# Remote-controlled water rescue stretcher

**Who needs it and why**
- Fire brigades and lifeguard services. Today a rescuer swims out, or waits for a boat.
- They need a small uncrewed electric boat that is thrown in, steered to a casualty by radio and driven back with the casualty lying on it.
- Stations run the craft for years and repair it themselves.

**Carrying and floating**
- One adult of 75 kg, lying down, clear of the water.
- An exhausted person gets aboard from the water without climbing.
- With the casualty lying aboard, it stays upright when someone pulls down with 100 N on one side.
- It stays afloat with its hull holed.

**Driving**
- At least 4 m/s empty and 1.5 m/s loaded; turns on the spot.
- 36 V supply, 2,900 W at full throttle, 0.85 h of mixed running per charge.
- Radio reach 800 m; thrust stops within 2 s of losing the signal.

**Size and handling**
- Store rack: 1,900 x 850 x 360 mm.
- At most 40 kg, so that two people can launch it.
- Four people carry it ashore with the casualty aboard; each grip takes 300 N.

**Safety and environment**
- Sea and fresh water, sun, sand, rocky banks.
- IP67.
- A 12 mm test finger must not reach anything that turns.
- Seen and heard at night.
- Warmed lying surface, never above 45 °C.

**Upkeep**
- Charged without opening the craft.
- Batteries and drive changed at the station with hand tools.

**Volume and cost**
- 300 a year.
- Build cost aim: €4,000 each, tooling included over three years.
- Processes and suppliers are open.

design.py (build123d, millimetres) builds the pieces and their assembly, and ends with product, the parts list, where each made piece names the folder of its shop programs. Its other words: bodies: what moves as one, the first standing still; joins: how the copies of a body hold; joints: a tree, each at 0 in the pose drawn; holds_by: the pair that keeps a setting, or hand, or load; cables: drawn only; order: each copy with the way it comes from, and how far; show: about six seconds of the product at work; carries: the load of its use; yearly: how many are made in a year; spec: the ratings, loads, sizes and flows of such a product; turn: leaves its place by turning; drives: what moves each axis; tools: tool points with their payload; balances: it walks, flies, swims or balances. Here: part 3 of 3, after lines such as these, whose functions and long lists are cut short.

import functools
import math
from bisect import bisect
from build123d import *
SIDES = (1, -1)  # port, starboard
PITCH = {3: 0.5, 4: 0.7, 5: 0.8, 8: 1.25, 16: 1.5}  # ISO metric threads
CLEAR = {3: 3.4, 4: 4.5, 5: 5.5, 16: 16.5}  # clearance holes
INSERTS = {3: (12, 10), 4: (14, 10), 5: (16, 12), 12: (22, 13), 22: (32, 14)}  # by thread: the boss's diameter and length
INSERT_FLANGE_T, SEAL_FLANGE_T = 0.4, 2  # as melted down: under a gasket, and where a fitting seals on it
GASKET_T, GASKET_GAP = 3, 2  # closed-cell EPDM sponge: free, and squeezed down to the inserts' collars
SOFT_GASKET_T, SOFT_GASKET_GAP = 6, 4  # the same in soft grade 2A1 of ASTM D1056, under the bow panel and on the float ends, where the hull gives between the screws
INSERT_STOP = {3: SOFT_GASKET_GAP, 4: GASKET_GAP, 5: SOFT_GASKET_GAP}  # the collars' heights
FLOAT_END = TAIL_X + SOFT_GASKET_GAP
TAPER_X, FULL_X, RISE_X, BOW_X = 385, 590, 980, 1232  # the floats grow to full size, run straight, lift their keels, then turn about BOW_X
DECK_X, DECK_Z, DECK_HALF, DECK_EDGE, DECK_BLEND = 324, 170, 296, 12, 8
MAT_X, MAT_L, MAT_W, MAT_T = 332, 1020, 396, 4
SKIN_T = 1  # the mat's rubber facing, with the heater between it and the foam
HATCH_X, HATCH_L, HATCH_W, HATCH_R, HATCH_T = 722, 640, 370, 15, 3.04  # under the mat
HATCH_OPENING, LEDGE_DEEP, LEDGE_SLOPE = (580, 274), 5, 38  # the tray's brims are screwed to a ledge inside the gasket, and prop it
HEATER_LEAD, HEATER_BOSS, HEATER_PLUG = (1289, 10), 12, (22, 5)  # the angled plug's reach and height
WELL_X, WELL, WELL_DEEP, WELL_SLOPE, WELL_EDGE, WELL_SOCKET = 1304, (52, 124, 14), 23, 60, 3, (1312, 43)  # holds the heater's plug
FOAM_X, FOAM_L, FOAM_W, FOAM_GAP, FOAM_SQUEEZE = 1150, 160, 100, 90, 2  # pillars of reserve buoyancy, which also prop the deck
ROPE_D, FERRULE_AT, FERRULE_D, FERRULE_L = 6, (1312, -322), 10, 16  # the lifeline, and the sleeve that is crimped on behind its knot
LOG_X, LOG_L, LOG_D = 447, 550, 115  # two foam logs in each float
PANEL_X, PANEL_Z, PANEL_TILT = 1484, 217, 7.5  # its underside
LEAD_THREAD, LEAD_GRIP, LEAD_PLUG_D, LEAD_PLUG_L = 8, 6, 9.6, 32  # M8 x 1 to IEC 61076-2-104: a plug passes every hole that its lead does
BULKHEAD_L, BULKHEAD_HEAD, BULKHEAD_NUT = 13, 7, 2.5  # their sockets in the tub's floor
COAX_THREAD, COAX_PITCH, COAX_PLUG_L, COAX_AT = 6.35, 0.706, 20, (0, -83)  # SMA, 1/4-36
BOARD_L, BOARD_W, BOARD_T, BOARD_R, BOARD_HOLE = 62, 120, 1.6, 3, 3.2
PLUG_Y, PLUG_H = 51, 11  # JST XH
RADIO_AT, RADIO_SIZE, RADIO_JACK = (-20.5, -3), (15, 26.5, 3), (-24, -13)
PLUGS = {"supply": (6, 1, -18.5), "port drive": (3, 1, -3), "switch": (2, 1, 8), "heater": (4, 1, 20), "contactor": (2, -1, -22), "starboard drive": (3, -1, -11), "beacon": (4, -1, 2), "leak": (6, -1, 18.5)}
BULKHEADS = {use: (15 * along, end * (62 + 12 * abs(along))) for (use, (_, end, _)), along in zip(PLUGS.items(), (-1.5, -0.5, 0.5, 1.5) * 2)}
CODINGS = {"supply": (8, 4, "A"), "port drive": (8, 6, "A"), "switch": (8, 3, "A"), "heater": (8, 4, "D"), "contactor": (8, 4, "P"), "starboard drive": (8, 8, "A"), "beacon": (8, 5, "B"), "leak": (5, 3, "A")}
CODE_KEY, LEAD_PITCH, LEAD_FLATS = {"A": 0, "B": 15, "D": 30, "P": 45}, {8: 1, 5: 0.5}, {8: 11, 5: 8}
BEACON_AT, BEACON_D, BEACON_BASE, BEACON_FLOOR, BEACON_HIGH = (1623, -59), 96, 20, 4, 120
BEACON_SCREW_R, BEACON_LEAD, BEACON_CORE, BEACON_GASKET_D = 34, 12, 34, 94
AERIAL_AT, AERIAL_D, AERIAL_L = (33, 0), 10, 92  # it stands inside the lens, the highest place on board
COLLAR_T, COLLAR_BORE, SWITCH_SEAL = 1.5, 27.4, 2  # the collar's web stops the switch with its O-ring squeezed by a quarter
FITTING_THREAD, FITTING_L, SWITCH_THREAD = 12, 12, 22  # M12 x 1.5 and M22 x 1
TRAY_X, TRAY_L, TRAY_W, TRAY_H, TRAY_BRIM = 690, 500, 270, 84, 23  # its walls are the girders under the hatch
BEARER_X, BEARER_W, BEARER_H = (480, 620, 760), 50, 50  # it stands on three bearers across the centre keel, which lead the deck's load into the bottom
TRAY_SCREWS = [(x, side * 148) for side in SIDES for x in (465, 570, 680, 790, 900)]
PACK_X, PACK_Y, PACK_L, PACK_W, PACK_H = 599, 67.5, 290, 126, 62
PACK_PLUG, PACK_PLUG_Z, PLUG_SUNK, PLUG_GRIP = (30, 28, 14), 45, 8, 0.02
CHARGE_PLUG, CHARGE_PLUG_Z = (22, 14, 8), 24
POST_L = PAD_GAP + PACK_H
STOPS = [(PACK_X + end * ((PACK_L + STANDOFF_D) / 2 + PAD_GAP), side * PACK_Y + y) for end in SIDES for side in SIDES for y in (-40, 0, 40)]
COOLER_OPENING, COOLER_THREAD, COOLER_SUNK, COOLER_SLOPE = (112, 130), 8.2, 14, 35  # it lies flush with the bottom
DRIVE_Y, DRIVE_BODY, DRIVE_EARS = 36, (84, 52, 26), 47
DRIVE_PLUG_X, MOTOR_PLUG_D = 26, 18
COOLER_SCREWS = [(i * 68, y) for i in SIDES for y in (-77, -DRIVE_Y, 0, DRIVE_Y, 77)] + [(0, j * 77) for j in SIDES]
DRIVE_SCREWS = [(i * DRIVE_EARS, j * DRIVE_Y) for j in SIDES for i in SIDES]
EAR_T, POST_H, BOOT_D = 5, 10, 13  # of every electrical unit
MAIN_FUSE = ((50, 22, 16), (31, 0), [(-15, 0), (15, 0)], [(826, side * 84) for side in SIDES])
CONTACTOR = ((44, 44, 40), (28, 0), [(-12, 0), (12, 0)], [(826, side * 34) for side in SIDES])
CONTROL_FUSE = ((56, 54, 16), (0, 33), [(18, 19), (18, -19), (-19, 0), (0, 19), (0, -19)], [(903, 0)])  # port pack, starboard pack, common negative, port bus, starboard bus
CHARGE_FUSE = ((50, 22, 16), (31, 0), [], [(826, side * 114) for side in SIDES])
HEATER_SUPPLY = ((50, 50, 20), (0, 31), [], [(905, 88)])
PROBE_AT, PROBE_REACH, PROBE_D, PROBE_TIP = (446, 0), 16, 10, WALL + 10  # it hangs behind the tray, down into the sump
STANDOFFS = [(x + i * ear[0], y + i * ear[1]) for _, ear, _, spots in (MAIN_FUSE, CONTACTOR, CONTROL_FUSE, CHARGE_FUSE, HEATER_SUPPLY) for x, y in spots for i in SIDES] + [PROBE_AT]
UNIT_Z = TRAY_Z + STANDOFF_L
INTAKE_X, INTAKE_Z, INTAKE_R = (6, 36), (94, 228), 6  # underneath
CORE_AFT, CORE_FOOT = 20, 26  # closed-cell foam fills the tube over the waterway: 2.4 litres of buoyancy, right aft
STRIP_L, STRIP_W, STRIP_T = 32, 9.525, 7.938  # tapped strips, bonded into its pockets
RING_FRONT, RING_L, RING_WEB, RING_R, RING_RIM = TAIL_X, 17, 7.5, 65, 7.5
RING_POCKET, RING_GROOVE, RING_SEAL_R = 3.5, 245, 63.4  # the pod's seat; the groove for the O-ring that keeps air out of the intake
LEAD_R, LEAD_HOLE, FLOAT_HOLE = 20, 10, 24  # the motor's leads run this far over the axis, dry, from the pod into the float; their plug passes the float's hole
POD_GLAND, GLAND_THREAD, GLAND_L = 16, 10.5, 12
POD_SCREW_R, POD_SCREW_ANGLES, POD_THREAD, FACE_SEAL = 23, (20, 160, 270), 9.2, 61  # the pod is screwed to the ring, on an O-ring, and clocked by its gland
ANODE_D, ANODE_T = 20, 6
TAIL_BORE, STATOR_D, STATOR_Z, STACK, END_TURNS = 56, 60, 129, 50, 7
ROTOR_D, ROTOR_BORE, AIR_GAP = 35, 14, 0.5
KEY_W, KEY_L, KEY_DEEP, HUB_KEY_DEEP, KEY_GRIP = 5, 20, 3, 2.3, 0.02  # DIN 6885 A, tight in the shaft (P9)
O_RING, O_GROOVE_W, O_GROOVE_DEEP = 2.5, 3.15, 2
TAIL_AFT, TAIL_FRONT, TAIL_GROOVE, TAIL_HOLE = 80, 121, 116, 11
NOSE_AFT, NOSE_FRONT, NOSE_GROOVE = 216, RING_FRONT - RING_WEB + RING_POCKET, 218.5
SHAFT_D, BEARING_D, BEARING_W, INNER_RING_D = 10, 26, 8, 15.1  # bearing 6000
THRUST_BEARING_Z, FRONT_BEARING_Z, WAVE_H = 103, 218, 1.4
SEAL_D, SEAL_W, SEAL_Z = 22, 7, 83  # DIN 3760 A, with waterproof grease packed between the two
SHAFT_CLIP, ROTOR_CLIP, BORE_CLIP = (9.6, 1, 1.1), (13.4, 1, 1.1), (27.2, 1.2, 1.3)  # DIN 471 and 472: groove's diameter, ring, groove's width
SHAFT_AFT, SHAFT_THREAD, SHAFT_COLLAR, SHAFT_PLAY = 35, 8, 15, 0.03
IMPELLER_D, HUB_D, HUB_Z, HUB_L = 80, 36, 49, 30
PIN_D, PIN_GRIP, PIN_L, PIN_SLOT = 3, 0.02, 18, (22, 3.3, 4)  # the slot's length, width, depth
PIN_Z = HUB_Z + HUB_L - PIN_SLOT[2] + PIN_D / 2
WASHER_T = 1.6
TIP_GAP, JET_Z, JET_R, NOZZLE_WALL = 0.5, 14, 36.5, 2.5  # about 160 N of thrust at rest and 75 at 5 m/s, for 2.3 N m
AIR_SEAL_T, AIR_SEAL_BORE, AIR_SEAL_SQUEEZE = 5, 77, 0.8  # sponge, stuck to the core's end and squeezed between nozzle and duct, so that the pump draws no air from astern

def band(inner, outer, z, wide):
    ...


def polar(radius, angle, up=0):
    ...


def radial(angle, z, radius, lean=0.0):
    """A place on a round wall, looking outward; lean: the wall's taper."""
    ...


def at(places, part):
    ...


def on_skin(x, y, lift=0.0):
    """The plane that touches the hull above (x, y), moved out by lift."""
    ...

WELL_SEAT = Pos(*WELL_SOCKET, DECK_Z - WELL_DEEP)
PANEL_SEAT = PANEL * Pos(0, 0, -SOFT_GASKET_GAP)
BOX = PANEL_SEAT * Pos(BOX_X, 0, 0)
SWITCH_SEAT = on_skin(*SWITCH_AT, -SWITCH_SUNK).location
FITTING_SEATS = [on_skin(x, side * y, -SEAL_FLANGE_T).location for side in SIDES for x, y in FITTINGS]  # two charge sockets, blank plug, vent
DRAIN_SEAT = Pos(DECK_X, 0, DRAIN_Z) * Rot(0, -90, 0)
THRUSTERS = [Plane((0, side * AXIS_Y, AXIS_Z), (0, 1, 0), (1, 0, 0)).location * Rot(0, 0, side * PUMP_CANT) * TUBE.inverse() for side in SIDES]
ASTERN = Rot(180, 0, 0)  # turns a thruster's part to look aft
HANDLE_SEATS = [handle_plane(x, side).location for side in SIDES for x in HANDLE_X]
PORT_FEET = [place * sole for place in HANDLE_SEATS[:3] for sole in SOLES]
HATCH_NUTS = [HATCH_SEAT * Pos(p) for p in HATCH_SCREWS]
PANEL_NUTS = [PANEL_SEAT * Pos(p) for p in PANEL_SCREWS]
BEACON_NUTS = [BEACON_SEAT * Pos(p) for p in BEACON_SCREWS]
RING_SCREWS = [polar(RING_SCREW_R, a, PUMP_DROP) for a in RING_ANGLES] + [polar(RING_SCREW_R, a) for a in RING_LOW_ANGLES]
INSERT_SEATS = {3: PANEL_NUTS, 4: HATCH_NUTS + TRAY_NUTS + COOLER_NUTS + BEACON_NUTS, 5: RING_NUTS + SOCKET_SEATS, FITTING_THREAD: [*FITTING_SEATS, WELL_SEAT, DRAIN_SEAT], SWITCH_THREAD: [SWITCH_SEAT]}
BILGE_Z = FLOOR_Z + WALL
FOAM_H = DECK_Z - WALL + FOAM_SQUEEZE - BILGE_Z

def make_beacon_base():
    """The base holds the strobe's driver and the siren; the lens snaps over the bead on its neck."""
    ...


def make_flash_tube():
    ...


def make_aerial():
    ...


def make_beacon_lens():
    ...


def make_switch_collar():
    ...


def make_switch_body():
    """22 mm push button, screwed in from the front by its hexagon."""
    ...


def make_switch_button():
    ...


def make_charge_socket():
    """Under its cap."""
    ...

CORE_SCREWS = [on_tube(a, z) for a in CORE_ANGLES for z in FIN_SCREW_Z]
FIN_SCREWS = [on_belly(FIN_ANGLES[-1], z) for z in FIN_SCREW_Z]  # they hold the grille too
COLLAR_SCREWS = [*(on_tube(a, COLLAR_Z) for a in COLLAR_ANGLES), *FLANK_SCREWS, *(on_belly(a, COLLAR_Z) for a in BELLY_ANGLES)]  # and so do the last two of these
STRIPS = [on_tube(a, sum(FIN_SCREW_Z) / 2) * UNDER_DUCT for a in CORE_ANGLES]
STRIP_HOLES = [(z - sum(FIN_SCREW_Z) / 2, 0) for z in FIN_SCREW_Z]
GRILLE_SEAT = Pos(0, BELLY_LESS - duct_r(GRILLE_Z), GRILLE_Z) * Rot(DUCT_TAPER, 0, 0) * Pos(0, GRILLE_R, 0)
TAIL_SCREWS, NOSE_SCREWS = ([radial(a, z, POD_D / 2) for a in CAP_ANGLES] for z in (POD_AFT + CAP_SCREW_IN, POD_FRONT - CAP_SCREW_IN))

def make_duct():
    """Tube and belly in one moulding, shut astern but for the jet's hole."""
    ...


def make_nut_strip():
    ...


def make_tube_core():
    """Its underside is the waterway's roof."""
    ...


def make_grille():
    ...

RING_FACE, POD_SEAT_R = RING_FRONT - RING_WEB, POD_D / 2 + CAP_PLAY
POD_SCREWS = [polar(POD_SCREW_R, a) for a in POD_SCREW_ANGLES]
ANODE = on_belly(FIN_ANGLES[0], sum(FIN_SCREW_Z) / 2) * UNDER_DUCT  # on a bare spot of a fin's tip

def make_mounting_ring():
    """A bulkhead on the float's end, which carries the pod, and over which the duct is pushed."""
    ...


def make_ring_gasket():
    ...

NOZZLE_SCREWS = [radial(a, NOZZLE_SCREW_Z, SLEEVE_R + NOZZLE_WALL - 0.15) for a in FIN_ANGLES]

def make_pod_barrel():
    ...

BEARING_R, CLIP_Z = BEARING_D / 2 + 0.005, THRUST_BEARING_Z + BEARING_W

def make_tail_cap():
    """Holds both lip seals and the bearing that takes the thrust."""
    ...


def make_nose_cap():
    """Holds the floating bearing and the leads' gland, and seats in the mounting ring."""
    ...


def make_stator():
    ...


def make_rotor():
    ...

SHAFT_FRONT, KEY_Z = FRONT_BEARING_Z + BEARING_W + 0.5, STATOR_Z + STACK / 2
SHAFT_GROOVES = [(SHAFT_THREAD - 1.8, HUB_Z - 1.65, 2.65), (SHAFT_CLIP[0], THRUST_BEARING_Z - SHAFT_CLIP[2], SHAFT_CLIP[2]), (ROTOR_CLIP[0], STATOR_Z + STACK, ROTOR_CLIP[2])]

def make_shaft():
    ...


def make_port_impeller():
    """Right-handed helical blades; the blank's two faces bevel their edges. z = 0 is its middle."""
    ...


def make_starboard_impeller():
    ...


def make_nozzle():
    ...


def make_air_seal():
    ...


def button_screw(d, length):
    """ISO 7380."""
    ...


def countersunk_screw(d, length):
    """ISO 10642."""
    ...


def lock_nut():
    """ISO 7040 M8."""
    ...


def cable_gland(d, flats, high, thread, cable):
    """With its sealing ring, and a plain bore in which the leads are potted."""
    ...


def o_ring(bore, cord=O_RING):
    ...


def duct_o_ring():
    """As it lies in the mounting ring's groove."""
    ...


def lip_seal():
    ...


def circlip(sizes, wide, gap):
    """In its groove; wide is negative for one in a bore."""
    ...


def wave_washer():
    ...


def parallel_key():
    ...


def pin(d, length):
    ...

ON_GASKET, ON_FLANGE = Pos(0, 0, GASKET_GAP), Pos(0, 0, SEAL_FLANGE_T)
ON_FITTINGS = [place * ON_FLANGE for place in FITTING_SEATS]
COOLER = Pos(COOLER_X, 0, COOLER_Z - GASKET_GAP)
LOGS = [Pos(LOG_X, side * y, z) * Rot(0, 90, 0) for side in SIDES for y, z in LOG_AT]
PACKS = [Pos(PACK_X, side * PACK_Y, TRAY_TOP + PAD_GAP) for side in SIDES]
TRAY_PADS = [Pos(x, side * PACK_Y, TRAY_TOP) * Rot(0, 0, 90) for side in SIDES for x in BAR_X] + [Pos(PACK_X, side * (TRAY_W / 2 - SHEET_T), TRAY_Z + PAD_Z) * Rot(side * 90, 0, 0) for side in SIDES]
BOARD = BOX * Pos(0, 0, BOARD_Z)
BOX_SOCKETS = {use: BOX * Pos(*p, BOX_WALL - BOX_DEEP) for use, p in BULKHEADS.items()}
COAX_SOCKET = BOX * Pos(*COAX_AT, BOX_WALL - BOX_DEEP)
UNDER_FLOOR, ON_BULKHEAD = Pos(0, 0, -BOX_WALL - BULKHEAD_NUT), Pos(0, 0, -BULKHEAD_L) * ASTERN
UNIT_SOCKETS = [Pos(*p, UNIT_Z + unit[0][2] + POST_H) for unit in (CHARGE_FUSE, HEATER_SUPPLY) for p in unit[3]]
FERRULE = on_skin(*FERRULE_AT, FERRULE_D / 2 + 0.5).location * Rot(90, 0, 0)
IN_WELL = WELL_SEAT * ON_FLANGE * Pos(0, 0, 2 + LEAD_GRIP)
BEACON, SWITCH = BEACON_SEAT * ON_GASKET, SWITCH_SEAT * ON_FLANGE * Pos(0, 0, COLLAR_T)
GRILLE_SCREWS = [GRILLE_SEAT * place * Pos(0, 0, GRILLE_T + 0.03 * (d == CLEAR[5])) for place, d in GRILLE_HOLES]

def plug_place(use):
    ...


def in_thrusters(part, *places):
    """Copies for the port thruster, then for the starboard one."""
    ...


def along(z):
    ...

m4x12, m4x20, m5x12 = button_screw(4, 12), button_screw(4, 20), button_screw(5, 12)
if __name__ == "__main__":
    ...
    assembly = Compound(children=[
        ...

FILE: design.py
        BEACON * make_beacon_base(),  # Beacon base-1
        BEACON * along(BEACON_CORE) * make_flash_tube(),  # Flash tube-1
        BEACON * Pos(*AERIAL_AT, BEACON_FLOOR) * make_aerial(),  # Aerial-1
        BEACON * along(BEACON_BASE) * make_beacon_lens(),  # Beacon lens-1
        *at([nut * along(GASKET_GAP + BEACON_FLOOR) for nut in BEACON_NUTS], m4x12),  # Beacon screw
        SWITCH_SEAT * ON_FLANGE * make_switch_collar(),  # Switch collar-1
        SWITCH * along(-COLLAR_T / 2) * o_ring(SWITCH_THREAD, SWITCH_SEAL),  # Switch O-ring-1
        SWITCH * make_switch_body(),  # Main switch-1
        SWITCH * make_switch_button(),  # Switch button-1
        *at(ON_FITTINGS[:2], make_charge_socket()),  # Charge socket
        # thrusters
        *in_thrusters(make_ring_gasket(), along(FLOAT_END - SOFT_GASKET_T)),  # Ring gasket
        *in_thrusters(make_mounting_ring()),  # Mounting ring
        *in_thrusters(button_screw(5, 16), *[Pos(*p, RING_FACE) * ASTERN for p in RING_SCREWS]),  # Ring screw
        *in_thrusters(duct_o_ring(), along(RING_GROOVE + O_GROOVE_W / 2)),  # Duct O-ring
        *in_thrusters(o_ring(FACE_SEAL), along(NOSE_FRONT - O_GROOVE_DEEP / 2)),  # Face O-ring
        *in_thrusters(countersunk_screw(4, 12), *[Pos(*p, RING_FRONT) for p in POD_SCREWS]),  # Pod screw
        *in_thrusters(cable_gland(POD_GLAND, 20, 23, GLAND_L, 9), Pos(0, LEAD_R, RING_FRONT)),  # Motor gland
        *in_thrusters(band(CLEAR[4] / 2, ANODE_D / 2, 0, ANODE_T), ANODE),  # Anode
        *in_thrusters(m4x12, ANODE * along(ANODE_T)),  # Anode screw
        *in_thrusters(make_air_seal(), along(CORE_AFT - AIR_SEAL_T)),  # Air seal
        *in_thrusters(make_duct()),  # Duct
        *in_thrusters(make_grille(), GRILLE_SEAT),  # Intake grille
        *in_thrusters(make_tube_core()),  # Tube core
        *in_thrusters(make_nut_strip(), *STRIPS),  # Nut strip
        *in_thrusters(button_screw(4, 10), *CORE_SCREWS),  # Core screw
        *in_thrusters(m4x12, *GRILLE_SCREWS[:2]),  # Fin screw
        *in_thrusters(m5x12, *COLLAR_SCREWS[:-2], *GRILLE_SCREWS[2:]),  # Collar screw
        *in_thrusters(make_pod_barrel()),  # Pod barrel
        *in_thrusters(make_tail_cap()),  # Tail cap
        *in_thrusters(make_nose_cap()),  # Nose cap
        *in_thrusters(button_screw(3, 10), *TAIL_SCREWS, *NOSE_SCREWS),  # Cap screw
        *in_thrusters(o_ring(TAIL_BORE - 2 * O_GROOVE_DEEP), along(TAIL_GROOVE + O_GROOVE_W / 2)),  # Tail O-ring
        *in_thrusters(o_ring(STATOR_D - 2 * O_GROOVE_DEEP), along(NOSE_GROOVE + O_GROOVE_W / 2)),  # Nose O-ring
        *in_thrusters(lip_seal(), along(SEAL_Z + SEAL_W) * ASTERN, along(SEAL_Z + SEAL_W)),  # Lip seal
        *in_thrusters(band(INNER_RING_D / 2 + 0.1, BEARING_D / 2, 0, BEARING_W), along(THRUST_BEARING_Z), along(FRONT_BEARING_Z)),  # Bearing outer ring
        *in_thrusters(band(SHAFT_D / 2, INNER_RING_D / 2, 0, BEARING_W), along(THRUST_BEARING_Z), along(FRONT_BEARING_Z)),  # Bearing inner ring
        *in_thrusters(circlip(BORE_CLIP, -2.8, 5.3), along(CLIP_Z)),  # Bore circlip
        *in_thrusters(wave_washer(), along(FRONT_BEARING_Z + BEARING_W)),  # Wave washer
        *in_thrusters(make_stator(), along(STATOR_Z)),  # Motor stator
        *in_thrusters(make_rotor(), along(STATOR_Z)),  # Motor rotor
        *in_thrusters(make_shaft()),  # Shaft
        *in_thrusters(parallel_key(), Plane((0, ROTOR_BORE / 2 - KEY_DEEP, KEY_Z), (0, 0, 1), (0, 1, 0)).location),  # Key
        *in_thrusters(circlip(SHAFT_CLIP, 1.8, 2.4), along(THRUST_BEARING_Z - SHAFT_CLIP[1])),  # Shaft circlip
        *in_thrusters(circlip(ROTOR_CLIP, 2.1, 3.3), along(STATOR_Z + STACK)),  # Rotor circlip
        *in_thrusters(pin(PIN_D, PIN_L), radial(0, PIN_Z, -PIN_L / 2)),  # Drive pin
        THRUSTERS[0] * along(HUB_Z + HUB_L / 2) * make_port_impeller(),  # Port impeller-1
        THRUSTERS[1] * along(HUB_Z + HUB_L / 2) * make_starboard_impeller(),  # Starboard impeller-1
        *in_thrusters(band(4.2, 8, 0, WASHER_T), along(HUB_Z - WASHER_T)),  # Impeller washer
        *in_thrusters(lock_nut(), along(HUB_Z - WASHER_T) * ASTERN),  # Impeller nut
        *in_thrusters(make_nozzle()),  # Nozzle
        *in_thrusters(countersunk_screw(3, 8), *NOZZLE_SCREWS),  # Nozzle screw
    ])


# ================================================================ cables
def xyz(v):
    return [round(c, 3) for c in Vector(v)]


def point(place, x=0, y=0, z=0):
    return (place * Pos(x, y, z)).position


def out_of(place):
    return xyz(Plane(place).z_dir)


def lead(d, colour, *corners):
    """A cable in straight runs, bent round each corner at a little over three diameters."""
    p = [Vector(c) for c in corners]
    ways = [(b - a).normalized() for a, b in zip(p, p[1:])]
    through = [(p[0], ways[0])]
    for corner, u, v in zip(p[1:], ways, ways[1:]):
        back = 3.2 * d * math.tan(math.radians(u.get_angle(v)) / 2)
        through += [(corner - u * back, u), (corner + v * back, v)]
    return {"d": d, "finish": f"{colour} rubber", "through": [["hull", xyz(q), xyz(way)] for q, way in through + [(p[-1], ways[-1])]]}


# The leads' lanes between the foam blocks: y, z
LANES = {"port drive": (6, 119), "starboard drive": (-6, 119), "heater": (16, 127), "contactor": (-16, 127), "supply": (8, 135), "leak": (-8, 135), "port charge": (24, 140), "starboard charge": (-24, 140)}
LANE_X, BIGHT_X = (FOAM_X - FOAM_L / 2 - 8, PANEL_X - 104), PANEL_X + 62
OVER_UNITS = DECK_Z - 27  # the leads pass over the tray's units, and under the hatch's rim


def lane(use):
    return [(x, *LANES[use]) for x in LANE_X]


def to_box(use, *corners):
    """A 4 mm lead that ends in its plug under the control box. A bight before the plug lets the box be lifted out."""
    socket = BOX_SOCKETS[use] * ON_BULKHEAD
    tail, under = (point(socket, z=LEAD_PLUG_L - LEAD_GRIP + drop) for drop in (0, 19 + 11 * (BULKHEADS[use][0] < 0)))
    if use in LANES:
        turn = BIGHT_X - BULKHEADS[use][0] / 3
        corners = (*corners, *lane(use), (turn, LANES[use][0], under.Z), (turn, under.Y, under.Z))
    return lead(4, "black", *corners, under, tail)


def pigtail(d, socket, end):
    """Inside the control box, from a socket in its floor over to the board."""
    over = lambda place: point(place, z=-5 - (BOX.inverse() * place).position.Z)
    return lead(d, "black", point(socket, z=BULKHEAD_HEAD), over(socket), over(end), point(end))


def post(unit, k, n):
    """Terminal n of a unit's copy k."""
    body, _, posts, spots = unit
    return Vector(*spots[k], UNIT_Z + body[2] + POST_H - 3) + Vector(posts[n])


def wall_of(unit, k, end=1, y=0):
    """Where a lead leaves a unit's front or back."""
    body, _, _, spots = unit
    return Vector(*spots[k], UNIT_Z + body[2] - 4) + (end * body[0] / 2, y, 0)


def from_unit(socket):
    """Up out of the plug on a unit's socket."""
    tail = point(socket, z=LEAD_PLUG_L - LEAD_GRIP)
    return tail, tail + (0, 0, 16)


def power_cables(k):
    """One side: pack, fuse, contactor, controller, motor, and the pack's charging leads."""
    side, name, gland = SIDES[k], ("port", "starboard")[k], point(THRUSTERS[k], 0, LEAD_R, STATOR_Z + STACK + END_TURNS)
    plus, minus = (point(PACKS[k], PACK_L / 2 - PLUG_SUNK + PACK_PLUG[0], side * y, PACK_PLUG_Z) for y in (7, -5))
    charge = point(PACKS[k], PACK_L / 2 - PLUG_SUNK + CHARGE_PLUG[0], 0, CHARGE_PLUG_Z)
    phases = point(COOLER, DRIVE_PLUG_X, side * DRIVE_Y, DRIVE_BODY[2] + 14)
    feed, back, signal = (point(COOLER, DRIVE_BODY[0] / 2, side * (DRIVE_Y + y), DRIVE_BODY[2] - 5) for y in (14, -14, 0))
    fused, switched, common, fuse_in = post(MAIN_FUSE, k, 1), post(CONTACTOR, k, 1), post(CONTROL_FUSE, 0, 2), wall_of(CHARGE_FUSE, k, -1)
    riser, ahead, beside = feed.X + 22, TRAY_X + TRAY_L / 2 + 25, side * (TRAY_W / 2 + 30)  # ahead of the controllers, ahead of the tray, and along it
    return [
        lead(6, "red", plus, plus + (14, 0, 0), post(MAIN_FUSE, k, 0)),
        lead(6, "red", fused, fused + (-5, -side * 10, 26), post(CONTACTOR, k, 0)),
        lead(6, "red", switched, (riser, feed.Y, switched.Z), (riser, feed.Y, feed.Z), feed),
        lead(6, "black", minus, minus + (10, 0, 0), minus + (38, 0, -20), (common.X - 22, minus.Y, minus.Z - 20), common),
        lead(6, "black", common, common + (24, side * 5, 14), (riser, back.Y, common.Z + 14), (riser, back.Y, back.Z), back),
        lead(4, "red", fused, fused + (55, -side * 30, 20), post(CONTROL_FUSE, 0, k)),
        lead(4, "red", switched, switched + (30, -side * 12, 0), post(CONTROL_FUSE, 0, 3 + k)),
        lead(9, "black", phases, phases + (0, 0, 31), (phases.X, beside, phases.Z + 31), (FULL_X, beside, gland.Z), (LOG_X - 20, beside, gland.Z), (DECK_X + 10, gland.Y, gland.Z), gland),
        lead(4, "black", charge, charge + (14, 0, 0), fuse_in - (16, 0, 0), fuse_in),
        lead(4, "black", *from_unit(UNIT_SOCKETS[k]), (ahead, fuse_in.Y, OVER_UNITS), *lane(f"{name} charge"), (PANEL_X - 70 + 12 * k, 120, DECK_Z - 21), point(ON_FITTINGS[k], z=-45), point(ON_FITTINGS[k], z=-20)),
        to_box(f"{name} drive", signal, signal + (42, 0, 0), (signal.X + 42, signal.Y / 2, LANES[f"{name} drive"][1])),
    ]


def heater_cables():
    """From the converter to the socket in the well; from its plug round the well, with slack, to the pad."""
    plug, tail = point(IN_WELL, 0, -HEATER_PLUG[0], HEATER_PLUG[1]), point(WELL_SEAT * ON_FLANGE, z=-20)
    boss, turn, y = Vector(*HEATER_LEAD, plug.Z) - (0, HEATER_BOSS / 2, 0), 6 - WELL[1] / 2, FOAM_GAP / 2 - 7
    return [
        lead(4, "black", *from_unit(UNIT_SOCKETS[2]), (LANE_X[0] - 60, y + 10, OVER_UNITS - 8), (LANE_X[0] - 10, y, tail.Z - 14), (LANE_X[0] + FOAM_L + 20, y, tail.Z - 14), tail - (0, 0, 14), tail),
        lead(3, "black", plug, (plug.X, turn, plug.Z), (boss.X, turn, plug.Z), boss),
    ]

def lifeline():
    """Hitched round each bow handle, rove through the others and led across the stern."""
    def lying(*spots):
        return [on_skin(x, y, 5.5).origin for x, y in spots]

    def hitch(side, turns):
        foot = [PORT_FEET[-2] * Pos(0.3 * k + 1, 0, 6 + 0.9 * k) * Pos(polar(max(26.5 - 0.2 * k, 22), 10 + 45 * side * k)) for k in range(turns)]
        return [Vector(p.position.X, side * p.position.Y, p.position.Z) for p in foot]

    tail = lying((1338, -360), (1318, -344)) + [point(FERRULE, z=end * FERRULE_L / 2) for end in SIDES] + lying((1303, -301))
    starboard = tail + hitch(-1, 24) + lying((1250, -322), (1222, -344), (1173, -369), (1114, -373), (1049, -358), (999, -329), (957, -304), (912, -280), (868, -254), (828, -249), (800, -272), (796, -310), (783, -342), (750, -369), (705, -370), (665, -345), (640, -324), (615, -303), (595, -279), (564, -253), (523, -251), (473, -278), (428, -303), (393, -309), (368, -290), (363, -258), (353, -228))
    stern = [Vector(x, y, DECK_Z + MAT_T + SKIN_T + 5) for x, y in ((342, -180), (349, -64), (337, 36), (320, 135), (326, 185))]
    port = lying((375, 224), (423, 238), (458, 258), (492, 292), (538, 310)) + [Vector(583, 305, 252)] + lying((703, 281), (780, 258), (833, 249), (878, 260), (928, 289), (973, 309)) + [Vector(x, 305, z) for x, z in ((1030, 260), (1101, 265), (1200, 265))] + hitch(1, 19)[::-1]
    p = starboard + stern + port
    return {"d": ROPE_D, "finish": "#e8401a plastic", "through": [["hull", xyz(b), xyz(((c - b) + (b - a)).normalized())] for a, b, c in zip(p[:1] + p, p, p[1:] + p[-1:])]}


# Rails
#   36 V port and 36 V starboard, each 40 A at full throttle and 55 A peak: pack (own protection and thermistor) > keyed plug > 60 A fuse > its contactor > its 80 A controller;
#     6 mm2 red and black. Only the negatives meet, on the control fuse block's stud, so neither pack can charge the other
#   36 V, 2.6 A: each main fuse > ORing diode > slow 4 A fuse, in the control fuse block > board J1 > main switch on J3; converters, coils, precharge and heater all lie behind that switch.
#     The four links to that block are 2.5 mm2 and under 120 long; every thinner core is fused where it starts
#   5 V, 0.5 A from U2, straight off the 36 V: U3, and each controller's input through 47 ohm.  3.3 V from U3: processor, radio, satellite and inertial modules
#   12 V, 3 A from U1, through the 2 A fuse F2: strobe and siren alone, so that a short in the beacon leaves drives and radio running
#   24 V, 2 A, floating, from the isolating converter, which has the quick 2.5 A fuse F3 to itself: the heater, by the socket in the deck's well
# Loads and inputs
#   port and starboard motor: its controller, by three 4 mm2 silicone cores and the winding thermistor's pair in one sleeve, from a keyed plug through the float and a potted gland;
#     sensorless, so no encoder. The controller limits at 55 A and throttles back over 120 C. They brake by reversing: the flow then leaves the grille forward and down, for about 20 N each;
#     less when the craft is empty, as the jets' mouths are then barely covered
#   controllers' pulses: J2 and J6, whose leads carry 5 V only
#   precharge, 0.9 A at most: 47 ohm PTC > J1 > a 2 A fuse in the control fuse block > each contactor's switched stud; the processor reads both voltages before it closes the contactors
#   contactor coils, 36 V, 0.22 A: the 1 A fuse F4, and Q1 on J5.  Strobe and siren: Q2 and Q3 on J7.  The heater's converter, 1.6 A, and its thermistor: Q4 on J4.  Leak probe: J8.  Aerial: coax to A1
#   stop: the main switch takes the coils' supply away, so both contactors drop and cut the drives; so does the processor, a second after the signal is lost
#   charging, 42 V, 5 A: each bow socket > 7.5 A fuse and blocking diode, which keeps the socket dead > keyed plug > its pack's charge port; the pack blocks its output meanwhile
SUPPLY_OUT, COIL_OUT, CONVERTER_IN, PROBE_OUT = wall_of(CONTROL_FUSE, 0), wall_of(CONTACTOR, 1, y=-12), wall_of(HEATER_SUPPLY, 0), Vector(PROBE_AT[0] - PROBE_REACH, PROBE_AT[1], UNIT_Z + EAR_T)
CABLES = [
    *power_cables(0),
    *power_cables(1),
    *heater_cables(),
    lead(3, "black", wall_of(CONTACTOR, 0, -1), wall_of(CONTACTOR, 0, -1) - (12, 0, 0), wall_of(CONTACTOR, 1, -1) - (12, 0, 0), wall_of(CONTACTOR, 1, -1)),
    to_box("supply", SUPPLY_OUT, SUPPLY_OUT + (60, 0, 0)),
    to_box("contactor", COIL_OUT, COIL_OUT + (30, 0, 0), COIL_OUT + (130, -18, 0)),
    to_box("leak", PROBE_OUT, *((x, y, LANES["leak"][1]) for x, y in ((PROBE_OUT.X, PROBE_OUT.Y), (PROBE_OUT.X, -TRAY_W / 2 - 10), (TRAY_X + TRAY_L / 2 + 50, -TRAY_W / 2 - 10)))),
    to_box("heater", CONVERTER_IN, CONVERTER_IN + (14, 0, 0), CONVERTER_IN + (34, 0, 27)),
    to_box("switch", point(SWITCH, z=-37), point(SWITCH, z=-62)),
    to_box("beacon", point(BEACON), point(BEACON, z=-52)),
    lead(2.5, "black", point(BEACON, *AERIAL_AT), point(BEACON, *AERIAL_AT, -40), point(COAX_SOCKET, 40, -30, -42), point(COAX_SOCKET, z=-42), point(COAX_SOCKET * ON_BULKHEAD, z=COAX_PLUG_L - LEAD_GRIP)),
    *(pigtail(2.5, socket, plug_place(use) * along(PLUG_H)) for use, socket in BOX_SOCKETS.items()),
    pigtail(1.1, COAX_SOCKET, BOARD * Pos(*RADIO_JACK, BOARD_T + RADIO_SIZE[2])),
    lifeline(),
]


# ================================================================ product
ORANGE, BLACK, STAINLESS = "#fa5a1e plastic", "#15161a plastic", "stainless steel"


def made(folder, material, finish, **more):
    return {"folder": folder, "material": material, "finish": finish, **more}


def bought(name, material=None, finish=STAINLESS, grams=None, **more):
    return {"bought": name, "finish": finish, **({"material": material, "grams": grams} if material else {}), **more}


def thread(male, d, pitch, start, end):
    """Along the piece's z."""
    return {"threads": [{"male": male, "d": d, "pitch": pitch, "from": [0, 0, start], "to": [0, 0, end]}]}


def lead_socket(top):
    return thread(True, LEAD_THREAD, 1, top - LEAD_GRIP, top)


def unit_socket(unit):
    top = unit[0][2] + POST_H
    return thread(False, LEAD_THREAD, 1, top, top - LEAD_GRIP - 2)


def tapped_at(places, d, deep):
    return [{"male": False, "d": d, "pitch": PITCH[d], "from": xyz(point(place)), "to": xyz(point(place, z=-deep))} for place in places]


def copies(name, first, last=None):
    return [f"{name}-{n}" for n in range(first, (last or first) + 1)]


def put(what, way=(0, 0, 1), travel=150):
    return {"put": what if isinstance(what, list) else [what], "from": xyz(way), "travel": travel}


def driven(names, places, travel=30):
    """Fasteners that each come along an axis of their own."""
    return [put(name, out_of(place), travel) for name, place in zip(names, places)]


AFT_WAY, FORE_WAY, BELOW = (-1, 0, 0), (1, 0, 0), (0, 0, -1)
ROTORS, IMPELLERS = ("port rotor", "starboard rotor"), ("Port impeller-1", "Starboard impeller-1")


def of(k, name, each=1):
    """The copies of a piece in thruster or handle k."""
    return copies(name, k * each + 1, (k + 1) * each)


def thruster_steps(k):
    one = lambda name: of(k, name)[0]
    bearings = [list(rings) for rings in zip(of(k, "Bearing inner ring", 2), of(k, "Bearing outer ring", 2))]
    caps, fins, collar, seals = of(k, "Cap screw", 8), of(k, "Fin screw", len(FIN_SCREWS)), of(k, "Collar screw", len(COLLAR_SCREWS)), of(k, "Lip seal", 2)
    places = lambda local: [THRUSTERS[k] * place for place in local]
    name, frame = ROTORS[k].split()[0], Plane(THRUSTERS[k])
    return [
        {"group": f"{name} spindle", "steps": [{"put": [one("Shaft")]}, put(bearings[0], AFT_WAY), put(one("Shaft circlip"), AFT_WAY)]},
        {"group": f"{name} barrel", "steps": [{"put": [one("Pod barrel")]}, put(one("Motor stator"), FORE_WAY)]},
        {"group": f"{name} nose", "steps": [{"put": [one("Nose cap")]}, put(one("Nose O-ring"), AFT_WAY), put(one("Wave washer"), AFT_WAY), put(one("Face O-ring"), FORE_WAY)]},
        {"group": f"{name} pod", "steps": [
            {"put": [one("Tail cap")]}, put(seals[0], FORE_WAY), put(seals[1], FORE_WAY), put(one("Tail O-ring"), FORE_WAY),
            put(f"@{name} spindle", FORE_WAY), put(one("Bore circlip"), FORE_WAY),
            put(one("Key"), frame.y_dir), put(one("Motor rotor"), FORE_WAY), put(one("Rotor circlip"), FORE_WAY), put(bearings[1], FORE_WAY),
            put(f"@{name} barrel", FORE_WAY), *driven(caps[:4], places(TAIL_SCREWS)),
            put(f"@{name} nose", FORE_WAY), *driven(caps[4:], places(NOSE_SCREWS)),
            *driven([one("Anode"), one("Anode screw")], places([ANODE, ANODE])),
            put(one("Drive pin"), frame.x_dir, 60),
            put(one("Mounting ring"), FORE_WAY), put(of(k, "Pod screw", len(POD_SCREWS)), FORE_WAY), put(one("Motor gland"), FORE_WAY), put(one("Duct O-ring"), FORE_WAY),
        ]},  # potted, plugged, leak-tested and run on the bench
        put(one("Ring gasket"), AFT_WAY), put(f"@{name} pod", AFT_WAY), put(of(k, "Ring screw", len(RING_SCREWS)), AFT_WAY, 250),
        put(IMPELLERS[k], AFT_WAY), put(one("Impeller washer"), AFT_WAY), put(one("Impeller nut"), AFT_WAY),  # snug, at 2.5 N m: the hub bears on the pin
        put(one("Nozzle"), AFT_WAY), *driven(of(k, "Nozzle screw", len(NOZZLE_SCREWS)), places(NOZZLE_SCREWS)),
        {"group": f"{name} core", "steps": [{"put": [one("Tube core")]}, *driven(of(k, "Nut strip", len(STRIPS)), places(STRIPS))]},
        put(f"@{name} core", frame.y_dir), put(one("Air seal"), AFT_WAY),  # the core sits astride the nozzle
        put(one("Duct"), AFT_WAY, 300), *driven(of(k, "Core screw", len(CORE_SCREWS)), places(CORE_SCREWS)), *driven(collar[:-2], places(COLLAR_SCREWS)),
        put(one("Intake grille"), -frame.y_dir), *driven(fins + collar[-2:], places(GRILLE_SCREWS)),
    ]


def thruster_joins(k):
    one = lambda name: of(k, name)[0]
    return [
        [one("Motor stator"), one("Pod barrel"), "glue"],  # retaining compound
        *([strip, one("Tube core"), "glue"] for strip in of(k, "Nut strip", len(STRIPS))),
        [one("Drive pin"), one("Shaft"), "press"],
        [one("Air seal"), one("Tube core"), "glue"],
        [one("Key"), one("Shaft"), "press"],  # tapped into its keyway, and shut in by the rotor
        *([ring, one("Shaft"), "press"] for ring in of(k, "Bearing inner ring", 2)),
        *([seal, one("Tail cap"), "press"] for seal in of(k, "Lip seal", 2)),  # their rubber jackets are 0.2 over the bore, and drawn squeezed
    ]


HANDLES = {f"handle {k + 1}": of(k, "Handle half", 2) for k in range(len(HANDLE_SEATS))}
WELDED_IN = [insert for d, places in INSERT_SEATS.items() for insert in copies(f"Insert M{d}", 1, len(places))]
BAY_X = HATCH_X + (HATCH_OPENING[0] - FOAM_L) / 2 - 20  # where a foam block goes down through the hatch, lying on its side
LOG_WAY = [(240, 87), (150, 87), (110, 99), (60, 108), (60, 400)]  # y, z: out of the float, under the ledge and up through the hatch
WAYS = {2: "Two", 3: "Three", 4: "Four", 6: "Six"}
CONNECTORS = [plug for word in WAYS.values() for plug in copies(f"{word}-way connector", 1, 2)]
CLINCHED = copies("Standoff", 1, len(STANDOFFS)) + copies("Pack stop", 1, len(STOPS)) + copies("Stud", 1, 2)
BEARERS = copies("Bearer", 1, len(BEARER_X))
PADS_ON_TRAY = copies("Pack pad", 1, len(TRAY_PADS))
PADS_ON_PACK = {f"Battery pack-{n}": copies("Pack pad", len(TRAY_PADS) + 2 * n - 1, len(TRAY_PADS) + 2 * n) for n in (1, 2)}
PANEL_UP, BEACON_UP = out_of(PANEL_SEAT), out_of(BEACON)
SWITCH_NAME, BEACON_NAME = "panel push button 22 mm with a flanged hexagon bezel, latching, IP67, 48 V 5 A", "marine strobe beacon with siren, 12 V 15 W, IP67"
MOTOR_NAME = "frameless brushless motor 60 x 50 with winding thermistor, 36 V, 0.058 N m/A, 1.3 kW continuous when water cooled, 2 kW peak"
HOOKS_NAME = "hook-and-loop strip 25 x 340, weldable polyethylene hooks, self-adhesive loops"
FITTING = thread(True, FITTING_THREAD, 1.5, 0, -FITTING_L)
PIN_RATING = {(8, 3): "60 V 4 A", (8, 4): "60 V 4 A", (8, 5): "30 V 3 A", (8, 6): "30 V 1.5 A", (8, 8): "30 V 1.5 A", (5, 3): "60 V 1 A"}
CODED_SOCKETS, CODED_PLUGS = ([f"{name} M{d} {pins}{code}-1" for d, pins, code in CODINGS.values()] for name in ("Box socket", "Lead plug"))
PLUG_NUT = thread(False, LEAD_THREAD, 1, -LEAD_GRIP, 0)
RPM, RATED_TORQUE, PEAK_TORQUE = 5000, 2.5, 3.2  # N m, at 43 A and at the controller's 55 A

product = {
    "name": "Remote-controlled water rescue stretcher",
    "yearly": 300,
    "pieces": {
        "Hull": made("hull", "HDPE", ORANGE),
        "Handle half": made("handle_half", "HDPE", ORANGE),
        # All foam is closed-cell: polyethylene for the blocks, rigid PVC of 80 kg/m3 for the bearers, polyurethane for the cores, EVA for the mat, EPDM sponge for pads and gaskets
        "Foam block": made("foam_block", "foam", "white foam"),
        "Bearer": made("bearer", "foam", "grey foam"),
        "Deck mat": made("deck_mat", "foam", "#111214 rubber"),
        "Mat facing": made("mat_facing", "rubber EPDM", "#111214 rubber"),
        "Hatch": made("hatch", "aluminium 5052-H32", "aluminium"),
        "Hatch gasket": made("hatch_gasket", "foam", "black rubber"),
        "Tray": made("tray", "aluminium 5052-H32", "aluminium"),
        "Clamp bar": made("clamp_bar", "aluminium 5052-H32", "aluminium"),
        "Pack pad": made("pack_pad", "foam", "grey foam"),
        "Cooling plate": made("cooling_plate", "aluminium 6061-T6", "aluminium", threads=tapped_at([Pos(p) for p in DRIVE_SCREWS], 4, COOLER_THREAD)),
        "Cooler gasket": made("cooler_gasket", "foam", "black rubber"),
        "Control box": made("control_box", "PC-ABS", "light grey plastic"),
        "Control board": made("control_board", "FR4", "green"),
        "Bow panel": made("bow_panel", "ASA", "#d8440f plastic"),
        "Panel gasket": made("panel_gasket", "foam", "black rubber"),
        "Beacon gasket": made("beacon_gasket", "foam", "grey rubber"),
        "Ring gasket": made("ring_gasket", "foam", "black rubber"),
        "Mounting ring": made("mounting_ring", "aluminium 6061-T6", "black anodised aluminium"),
        "Duct": made("duct", "PA6-GF30", BLACK),
        "Tube core": made("tube_core", "foam", "grey foam"),
        "Nut strip": made("nut_strip", "aluminium 6061-T6", "aluminium", threads=tapped_at([Pos(p) for p in STRIP_HOLES], 4, STRIP_T)),
        "Intake grille": made("intake_grille", "stainless steel 316", "black paint"),
        "Pod barrel": made("pod_barrel", "aluminium 6063-T6", "black anodised aluminium"),
        "Tail cap": made("tail_cap", "aluminium 6061-T6", "black anodised aluminium"),
        "Nose cap": made("nose_cap", "aluminium 6061-T6", "black anodised aluminium"),
        "Shaft": made("shaft", "stainless steel 316", STAINLESS, **thread(True, SHAFT_THREAD, PITCH[SHAFT_THREAD], SHAFT_AFT, SHAFT_GROOVES[0][1])),
        "Port impeller": made("port_impeller", "aluminium 6061-T6", "grey anodised aluminium"),
        "Starboard impeller": made("starboard_impeller", "aluminium 6061-T6", "grey anodised aluminium"),
        "Nozzle": made("nozzle", "PA6-GF30", BLACK),
        "Air seal": made("air_seal", "foam", "black rubber"),
        "Motor stator": bought(MOTOR_NAME, "copper", "copper", 680),
        "Motor rotor": bought(MOTOR_NAME, "steel", "steel", 290),
        "Rope ferrule": bought("crimp sleeve for 6 mm rope, stainless", "stainless steel 316", STAINLESS, 6),
        "Anode": bought("zinc disc anode 20 x 6", "zinc", "zinc", 13),
        "Foam log": bought("closed-cell polyethylene foam round 115 x 550, 30 kg/m3", "foam", "white foam", 170),
        "Battery pack": bought("lithium polymer battery pack 36 V 18 Ah in a hard case with a carrying strap, IP67, with charge port, protection board and thermistor", "ABS", "#2050a0 plastic", 3700),
        "Pack plug": bought("keyed two-pole battery plug 90 A", "PA6", "yellow plastic", 25),
        "Charge plug": bought("keyed two-pole battery plug 15 A", "PA6", "yellow plastic", 4),
        "Motor controller": bought("potted reversible sensorless speed controller 50 V 80 A with flying leads, current limit and thermistor input, IP68", "aluminium", "black anodised aluminium", 230),
        "Motor plug": bought("keyed waterproof plug, three poles of 60 A and two signal pins", "PA6", "blue plastic", 18),
        "Main fuse": bought("MIDI fuse 58 V 60 A in its sealed holder, with terminal boots", "PA6", "black plastic", 40),
        "Control fuse": bought("fuse block 58 V: ORing diodes and a slow 4 A fuse for the controls, two 2 A fuses for the precharge lines, a negative stud, terminal boots and a sealed lead", "PA6", "black plastic", 60),
        "Charge fuse": bought("sealed fuse holder 58 V 7.5 A with a blocking diode, lead and female M8 socket, 4 pins, A-coded", "PA6", "black plastic", 30, **unit_socket(CHARGE_FUSE)),
        "Contactor": bought("sealed contactor 48 V 150 A, coil 36 V 4 W, with terminal boots", "PA6", "black plastic", 190),
        "Isolating converter": bought("potted isolated DC converter, 36 V to 24 V 2.5 A, with lead and female M8 socket, 5 pins, B-coded, IP67", "aluminium", "black anodised aluminium", 110, **unit_socket(HEATER_SUPPLY)),
        "Leak probe": bought("bilge water probe, two stainless pins on a 70 mm stem", "PA6", "white plastic", 14),
        "Heater": bought("sealed self-adhesive foil heating pad 24 V 48 W with thermistor, thermostat and thermal fuse, IP68", "PET", "#b04020 plastic", 90),
        "Heater socket": bought("M8 socket, 4 pins, 60 V 4 A, IP68, with an M12 x 1.5 mounting thread and potted lead", "brass", "nickel", 12, threads=FITTING["threads"] + lead_socket(2 + LEAD_GRIP)["threads"]),
        "Heater plug": bought("keyed moulded M8 plug, angled, 4 pins, 60 V 4 A, IP68", "PA6", "black plastic", 5, **PLUG_NUT),
        **{f"Lead plug M{d} {pins}{code}": bought(f"moulded female M{d} plug, straight, {pins} pins, {code}-coded, {PIN_RATING[d, pins]}, IP68", "PA6", "black plastic", 5, **thread(False, d, LEAD_PITCH[d], -LEAD_GRIP, 0)) for d, pins, code in CODINGS.values()},
        "Charge lead plug": bought("moulded male M8 plug, straight, 4 pins, A-coded, 60 V 4 A, IP68", "PA6", "black plastic", 5, **lead_socket(0)),  # two pins a pole
        "Heater lead plug": bought("moulded male M8 plug, straight, 5 pins, B-coded, 30 V 3 A, IP68", "PA6", "black plastic", 5, **lead_socket(0)),
        **{f"Box socket M{d} {pins}{code}": bought(f"male M{d} panel socket with O-ring and pigtail, rear mount, {pins} pins, {code}-coded, {PIN_RATING[d, pins]}, IP68", "brass", "nickel", 6, **thread(True, d, LEAD_PITCH[d], 0, -BULKHEAD_L)) for d, pins, code in CODINGS.values()},
        "Socket nut M5": bought("panel nut M5 x 0.5", "brass", "nickel", 0.7, **thread(False, 5, LEAD_PITCH[5], 0, BULKHEAD_NUT)),
        "Socket nut": bought("panel nut M8 x 1", "brass", "nickel", 1, **thread(False, LEAD_THREAD, 1, 0, BULKHEAD_NUT)),
        "Aerial": bought("2.4 GHz sleeve dipole aerial, 2 dBi, M8 x 1 stud with sealing ring, on RG316 coax", "TPU", "black plastic", 12, **thread(True, LEAD_THREAD, 1, 0, -BEACON_FLOOR)),
        "Aerial plug": bought("sealed SMA plug", "brass", "brass", 4, **thread(False, COAX_THREAD, COAX_PITCH, -LEAD_GRIP, 0)),
        "Aerial socket": bought("SMA bulkhead socket with O-ring and U.FL pigtail, IP67", "brass", "brass", 5, **thread(True, COAX_THREAD, COAX_PITCH, 0, -BULKHEAD_L)),
        "Aerial nut": bought("panel nut 1/4-36", "brass", "brass", 0.5, **thread(False, COAX_THREAD, COAX_PITCH, 0, BULKHEAD_NUT)),
        "Hatch tape": bought("self-adhesive hook-and-loop tape 25 x 540, both halves", "PA6", "black plastic", 14),
        "Deck hooks": bought(HOOKS_NAME, "HDPE", "black plastic", 4),
        "Deck loops": bought(HOOKS_NAME, "PA6", "black plastic", 4),
        "Beacon base": bought(BEACON_NAME, "ABS", "#6e0c14 plastic", 190, threads=[{"male": False, "d": LEAD_THREAD, "pitch": 1, "from": [*AERIAL_AT, BEACON_FLOOR], "to": [*AERIAL_AT, 0]}]),
        "Flash tube": bought(BEACON_NAME, "glass", "clear", 6),
        "Beacon lens": bought("red snap-on lens for the strobe beacon", "PC", "#7c0d18 plastic", 85),
        "Main switch": bought(SWITCH_NAME, "stainless steel 304", "black paint", 29, **thread(True, SWITCH_THREAD, 1, 0, -16)),
        "Switch button": bought(SWITCH_NAME, "stainless steel 304", "black paint", 5),
        "Switch collar": bought("O-ring retaining collar for a 22 mm push button", "PA6", "#8a2012 plastic", 5),
        "Charge socket": bought("capped charging socket M12 x 1.5, two poles, 60 V 8 A, IP67, with potted lead", "PA6", "black plastic", 9, **FITTING),
        "Drain plug": bought("nylon drain plug M12 x 1.5 with sealing ring", "PA6", "black plastic", 2, **FITTING),
        "Blank plug": bought("nylon blanking plug M12 x 1.5 with sealing ring, red", "PA6", "#f03010 plastic", 2, **FITTING),
        "Vent": bought("membrane vent plug M12 x 1.5, IP68", "PA6", "black plastic", 2, **FITTING),
        "Motor gland": bought("potting gland M16 x 1.5 with a long thread, for single cores, nylon, IP68", "PA6", "black plastic", 9, **thread(True, POD_GLAND, 1.5, 0, -GLAND_L)),
        **{f"{word}-way connector": bought(f"JST XH socket and keyed plug, {ways} ways, 3 A", "PA6", "white plastic", 0.3 * ways) for ways, word in WAYS.items()},
        **{f"Insert M{d}": bought(f"HDPE spin-weld boss with a blind, collared stainless insert M{d}", "HDPE", STAINLESS, grams, **thread(False, d, PITCH[d], INSERT_STOP[d], 1 - INSERTS[d][1])) for d, grams in ((3, 3), (4, 4.5), (5, 7))},
        **{f"Insert M{d}": bought(f"flanged HDPE spin-weld boss with an open stainless insert M{d} x {pitch}", "HDPE", ORANGE, grams, **thread(False, d, pitch, SEAL_FLANGE_T, -INSERTS[d][1])) for d, pitch, grams in ((FITTING_THREAD, 1.5, 12), (SWITCH_THREAD, 1, 23))},
        "Standoff": bought("STANDOFF M4x8"),
        "Pack stop": bought("STANDOFF M4x16"),
        "Stud": bought("STUD M5x12"),
        "Post": bought("hexagon spacer M5 x 65, tapped at both ends", "aluminium", "aluminium", 7, **thread(False, 5, PITCH[5], 0, POST_L)),
        # Screws are A4 stainless. Those in metal are set with a sealing thread locker, which also keeps salt water out of the threads in aluminium
        "Cap screw": bought("ISO7380 M3x10"),
        **{name: bought("ISO7380 M4x12") for name in ("Fin screw", "Anode screw", "Hatch screw", "Beacon screw", "Controller screw", "Unit screw")},
        "Cooler screw": bought("ISO7380 M4x20"),
        **{name: bought("ISO7380 M4x10") for name in ("Tray screw", "Core screw")},
        "Nozzle screw": bought("ISO10642 M3x8"),
        "Pod screw": bought("ISO10642 M4x12"),
        **{name: bought("ISO7380 M5x12") for name in ("Collar screw", "Bar screw")},
        "Ring screw": bought("ISO7380 M5x16"),
        "Panel screw": bought("ISO10642 M3x16", finish="#a82c08 paint"),
        "Board screw": bought("TAPPING 2.9x9.5"),
        "Impeller nut": bought("ISO7040 M8"),
        "Impeller washer": bought("ISO7089 M8"),
        "Drive pin": bought("ISO2338 3x18"),
        "Key": bought("parallel key DIN6885 A 5 x 5 x 20, steel C45", "steel C45", "bright steel", 3.7),
        "Bearing outer ring": bought("BEARING 6000"),
        "Bearing inner ring": bought("BEARING 6000"),
        "Tail O-ring": bought("ORING 52x2.5", finish="black rubber"),
        "Nose O-ring": bought("ORING 56x2.5", finish="black rubber"),
        "Face O-ring": bought("ORING 61x2.5", finish="black rubber"),
        "Switch O-ring": bought("ORING 22x2", finish="black rubber"),
        "Duct O-ring": bought("O-ring 158 x 2.5, NBR 70", "rubber NBR", "black rubber", 3),  # stretched by 2.5% round the ring
        "Lip seal": bought("rotary shaft seal 10 x 22 x 7, type A, FKM, stainless spring", "rubber FKM", "brown rubber", 4.6),
        "Shaft circlip": bought("shaft circlip DIN 471 10 x 1, groove 9.6 x 1.1", "stainless spring steel 301", STAINLESS, 0.4, flexible=True),
        "Rotor circlip": bought("shaft circlip DIN 471 14 x 1, groove 13.4 x 1.1", "stainless spring steel 301", STAINLESS, 0.6, flexible=True),
        "Bore circlip": bought("bore circlip DIN 472 26 x 1.2, groove 27.2 x 1.3", "stainless spring steel 301", STAINLESS, 1.6, flexible=True),
        "Wave washer": bought("wave spring washer for bearing 6000, 25.6 x 21.4 x 0.3, 40 N", "stainless spring steel 301", STAINLESS, 0.4, flexible=True),
    },
    "bodies": {
        "hull": ["Hull-1"],
        **{rotor: [IMPELLERS[k], *of(k, "Bearing inner ring", 2), *(of(k, name)[0] for name in ("Shaft", "Motor rotor", "Key", "Shaft circlip", "Rotor circlip", "Drive pin", "Impeller washer", "Impeller nut"))] for k, rotor in enumerate(ROTORS)},
        "button": ["Switch button-1"],
    },
    "joins": [
        *([*halves, "weld"] for halves in HANDLES.values()),  # on a hot plate, all round the seam
        *([half, "Hull-1", "weld"] for halves in HANDLES.values() for half in halves),  # hot-tool fused over both spigots and soles
        *([insert, "Hull-1", "weld"] for insert in WELDED_IN),  # spun in
        *([part, "Tray-1", "press"] for part in CLINCHED),  # self-clinching: the sheet flows into their undercuts
        *([pad, on, "glue"] for on, pads in {"Tray-1": PADS_ON_TRAY + BEARERS, **PADS_ON_PACK}.items() for pad in pads),
        *([f"Pack plug-{n}", f"Battery pack-{n}", "press"] for n in (1, 2)),  # plugged in by hand, and held by their sprung contacts
        *([f"Motor plug-{n}", f"Motor controller-{n}", "press"] for n in (1, 2)),  # likewise
        *([plug, "Control board-1", "solder"] for plug in CONNECTORS),  # only the sockets are soldered, and the plugs pull out
        *([block, "Hull-1", "rests"] for block in copies("Foam block", 1, 2) + copies("Foam log", 1, len(LOGS))),  # wedged in the shell
        ["Beacon lens-1", "Beacon base-1", "snap"],
        ["Heater-1", "Deck mat-1", "glue"],
        ["Mat facing-1", "Deck mat-1", "glue"],
        ["Panel gasket-1", "Bow panel-1", "glue"],
        # Only the tapes' backs are stuck or welded: the mat peels off between hooks and loops
        *([f"Deck hooks-{n}", "Hull-1", "weld"] for n in (1, 2)),
        *([f"Hatch tape-{n}", "Hatch-1", "glue"] for n in (1, 2)),
        *(["Deck mat-1", f"{name}-{n}", "glue"] for name in ("Deck loops", "Hatch tape") for n in (1, 2)),
        *thruster_joins(0),
        *thruster_joins(1),
    ],
    "joints": [
        *({"name": f"{rotor.split()[0]} impeller", "type": "hinge", "on": "hull", "moves": rotor, "at": xyz(point(axis, z=THRUST_BEARING_Z)), "axis": [side, 0, 0]} for rotor, axis, side in zip(ROTORS, THRUSTERS, SIDES)),
        {"name": "main switch", "type": "slide", "on": "hull", "moves": "button", "at": xyz(point(SWITCH)), "axis": xyz(-Vector(out_of(SWITCH))), "range": [0, 3], "holds_by": ["Switch button-1", "Main switch-1"]},
    ],
    "drives": [{"joint": f"{rotor.split()[0]} impeller", "by": of(k, "Motor stator") + of(k, "Motor rotor"), "rated": RATED_TORQUE, "peak": PEAK_TORQUE, "speed": 6 * RPM, "brake": False} for k, rotor in enumerate(ROTORS)],
    "tools": [{"on": "Deck mat-1", "at": [MAT_X + MAT_L / 2, 0, DECK_Z + MAT_T + SKIN_T], "payload_kg": 75}],
    "balances": True,  # it swims
    "cables": CABLES,
    "order": [
        {"put": ["Hull-1"]},
        *driven(WELDED_IN, [place for places in INSERT_SEATS.values() for place in places]),
        *({"group": handle, "steps": [{"put": [starboard]}, put(port, (0, 1, 0))]} for handle, (starboard, port) in HANDLES.items()),
        *driven([f"@{handle}" for handle in HANDLES], HANDLE_SEATS),
        *(put([f"Deck hooks-{n}", f"Deck loops-{n}"]) for n in (1, 2)),
        *({"put": [block], "turn": {"at": [FOAM_X, side * (FOAM_W + FOAM_GAP) / 2, BILGE_Z + FOAM_H / 2], "axis": [1, 0, 0], "angle": 90}, "path": [[BAY_X - FOAM_X, 0, 0], [0, -side * (FOAM_W + FOAM_GAP) / 2, 0], [0, 0, 300]]} for block, side in zip(copies("Foam block", 1, 2), SIDES)),
        *({"put": [f"Foam log-{n}"], "path": [[0, math.copysign(1, p.Y) * (b[0] - a[0]), b[1] - a[1]] for a, b in zip([(abs(p.Y), p.Z), *LOG_WAY], LOG_WAY)]} for n, p in enumerate(map(point, LOGS), 1)),
        put("Drain plug-1", out_of(DRAIN_SEAT), 40),
        *thruster_steps(0),
        *thruster_steps(1),
        # Each fitting's lead goes in plug first, and the fitting is screwed home from outside before the lead is laid
        put("Switch collar-1", out_of(SWITCH)), put("Switch O-ring-1", out_of(SWITCH)), put(["Main switch-1", "Switch button-1"], out_of(SWITCH)),
        *driven([*copies("Charge socket", 1, 2), "Blank plug-1", "Vent-1"], FITTING_SEATS), put("Heater socket-1"),
        {"group": "beacon", "steps": [{"put": ["Beacon base-1", "Flash tube-1"]}, put("Aerial-1", BEACON_UP)]},  # the coax passes the base bare; its plug is then crimped on and tested on the bench
        put("Beacon gasket-1", BEACON_UP), put("@beacon", BEACON_UP), put(copies("Beacon screw", 1, 3), BEACON_UP), put("Beacon lens-1", BEACON_UP),
        {"group": "cooler", "steps": [{"put": ["Cooling plate-1"]}, put(copies("Motor controller", 1, 2)), put(copies("Controller screw", 1, 4)), put("Cooler gasket-1")]},
        put("@cooler", BELOW), put(copies("Cooler screw", 1, len(COOLER_SCREWS)), BELOW), put(copies("Motor plug", 1, 2), travel=250),
        {"group": "tray", "steps": [
            {"put": ["Tray-1"]}, put(CLINCHED, BELOW), put(copies("Post", 1, 2)), put(PADS_ON_TRAY),
            put([*copies("Main fuse", 1, 2), *copies("Charge fuse", 1, 2), *copies("Contactor", 1, 2), "Control fuse-1", "Isolating converter-1", "Leak probe-1"], travel=220), put(copies("Unit screw", 1, len(STANDOFFS))), put(BEARERS, BELOW),
        ]},
        {"put": ["@tray"], "path": [[PROBE_REACH, 0, 0], [0, 0, 300]]}, put(copies("Tray screw", 1, len(TRAY_SCREWS))), put([*copies("Charge lead plug", 1, 2), "Heater lead plug-1"]),
        {"group": "board", "steps": [{"put": ["Control board-1"]}, put(CONNECTORS, PANEL_UP)]},
        {"group": "control box", "steps": [
            {"put": ["Control box-1"]}, put([*CODED_SOCKETS, "Aerial socket-1"], PANEL_UP), put([*copies("Socket nut", 1, len(PLUGS) - 1), "Socket nut M5-1", "Aerial nut-1"], -Vector(PANEL_UP)),
            put("@board", PANEL_UP), put(copies("Board screw", 1, 4), PANEL_UP),
            put([*CODED_PLUGS, "Aerial plug-1"], -Vector(PANEL_UP)),  # over the foredeck, on the leads' bights
        ]},
        {"group": "panel", "steps": [{"put": ["Bow panel-1"]}, put("Panel gasket-1", -Vector(PANEL_UP))]},
        put("@control box", PANEL_UP), put("@panel", PANEL_UP), put(copies("Panel screw", 1, len(PANEL_NUTS)), PANEL_UP),
        *({"group": f"pack {n}", "steps": [{"put": [pack]}, put(fore, FORE_WAY), put(aft, AFT_WAY)]} for n, (pack, (fore, aft)) in enumerate(PADS_ON_PACK.items(), 1)),
        put("@pack 1", travel=200), put("@pack 2", travel=200), put(copies("Clamp bar", 1, 2)), put(copies("Bar screw", 1, 2)),
        *({"put": copies(plug, 1, 2), "path": [[PLUG_SUNK + 2, 0, 0], [0, 0, 150]]} for plug in ("Charge plug", "Pack plug")),
        {"group": "hatch", "steps": [{"put": ["Hatch-1"]}, put(copies("Hatch tape", 1, 2))]},
        {"group": "mat", "steps": [{"put": ["Deck mat-1"]}, put("Heater-1"), put("Mat facing-1")]},
        put("Hatch gasket-1"), put("@hatch"), put(copies("Hatch screw", 1, len(HATCH_NUTS))), put("Heater plug-1"), put("@mat"), put("Rope ferrule-1"),
    ],
    "show": [
        {"move": {"main switch": 3}, "seconds": 0.4},
        {"light": True, "seconds": 0.6},
        {"move": {"port impeller": 1440, "starboard impeller": 1440}, "seconds": 2, "steady": True},
        {"move": {"port impeller": 2160, "starboard impeller": 720}, "seconds": 1, "steady": True},
        {"move": {"port impeller": 1800, "starboard impeller": 360}, "seconds": 0.8, "steady": True},
        {"move": {"port impeller": 2880, "starboard impeller": 1440}, "seconds": 1.4, "steady": True},
    ],
    "carries": [{"on": ["Deck mat-1"], "newtons": 750}],  # the mat lies flat on deck and hatch, which bear this; its tapes only keep it down
    "spec": {
        "size": [1700, 755, 320],  # 245 over the floats
        "grams": 31000,
        "volts": 36, "watts": 2900, "ip": 67, "run_hours": 0.85, "hot": {"Heater-1": 45},
        "loads": [{"on": "Handle half-1", "newtons": 500, "way": [0, 0, 1]}, *({"joint": f"{rotor.split()[0]} impeller", "newton_metres": PEAK_TORQUE} for rotor in ROTORS)],
        "flows": [{"of": "water", "bar": 0.3, "in": xyz(point(axis, 18, -38, INTAKE_Z[1] - 20)), "out": xyz(point(axis, 0, -32.5, JET_Z + 2)), "bore": 6} for axis in THRUSTERS],
    },
}
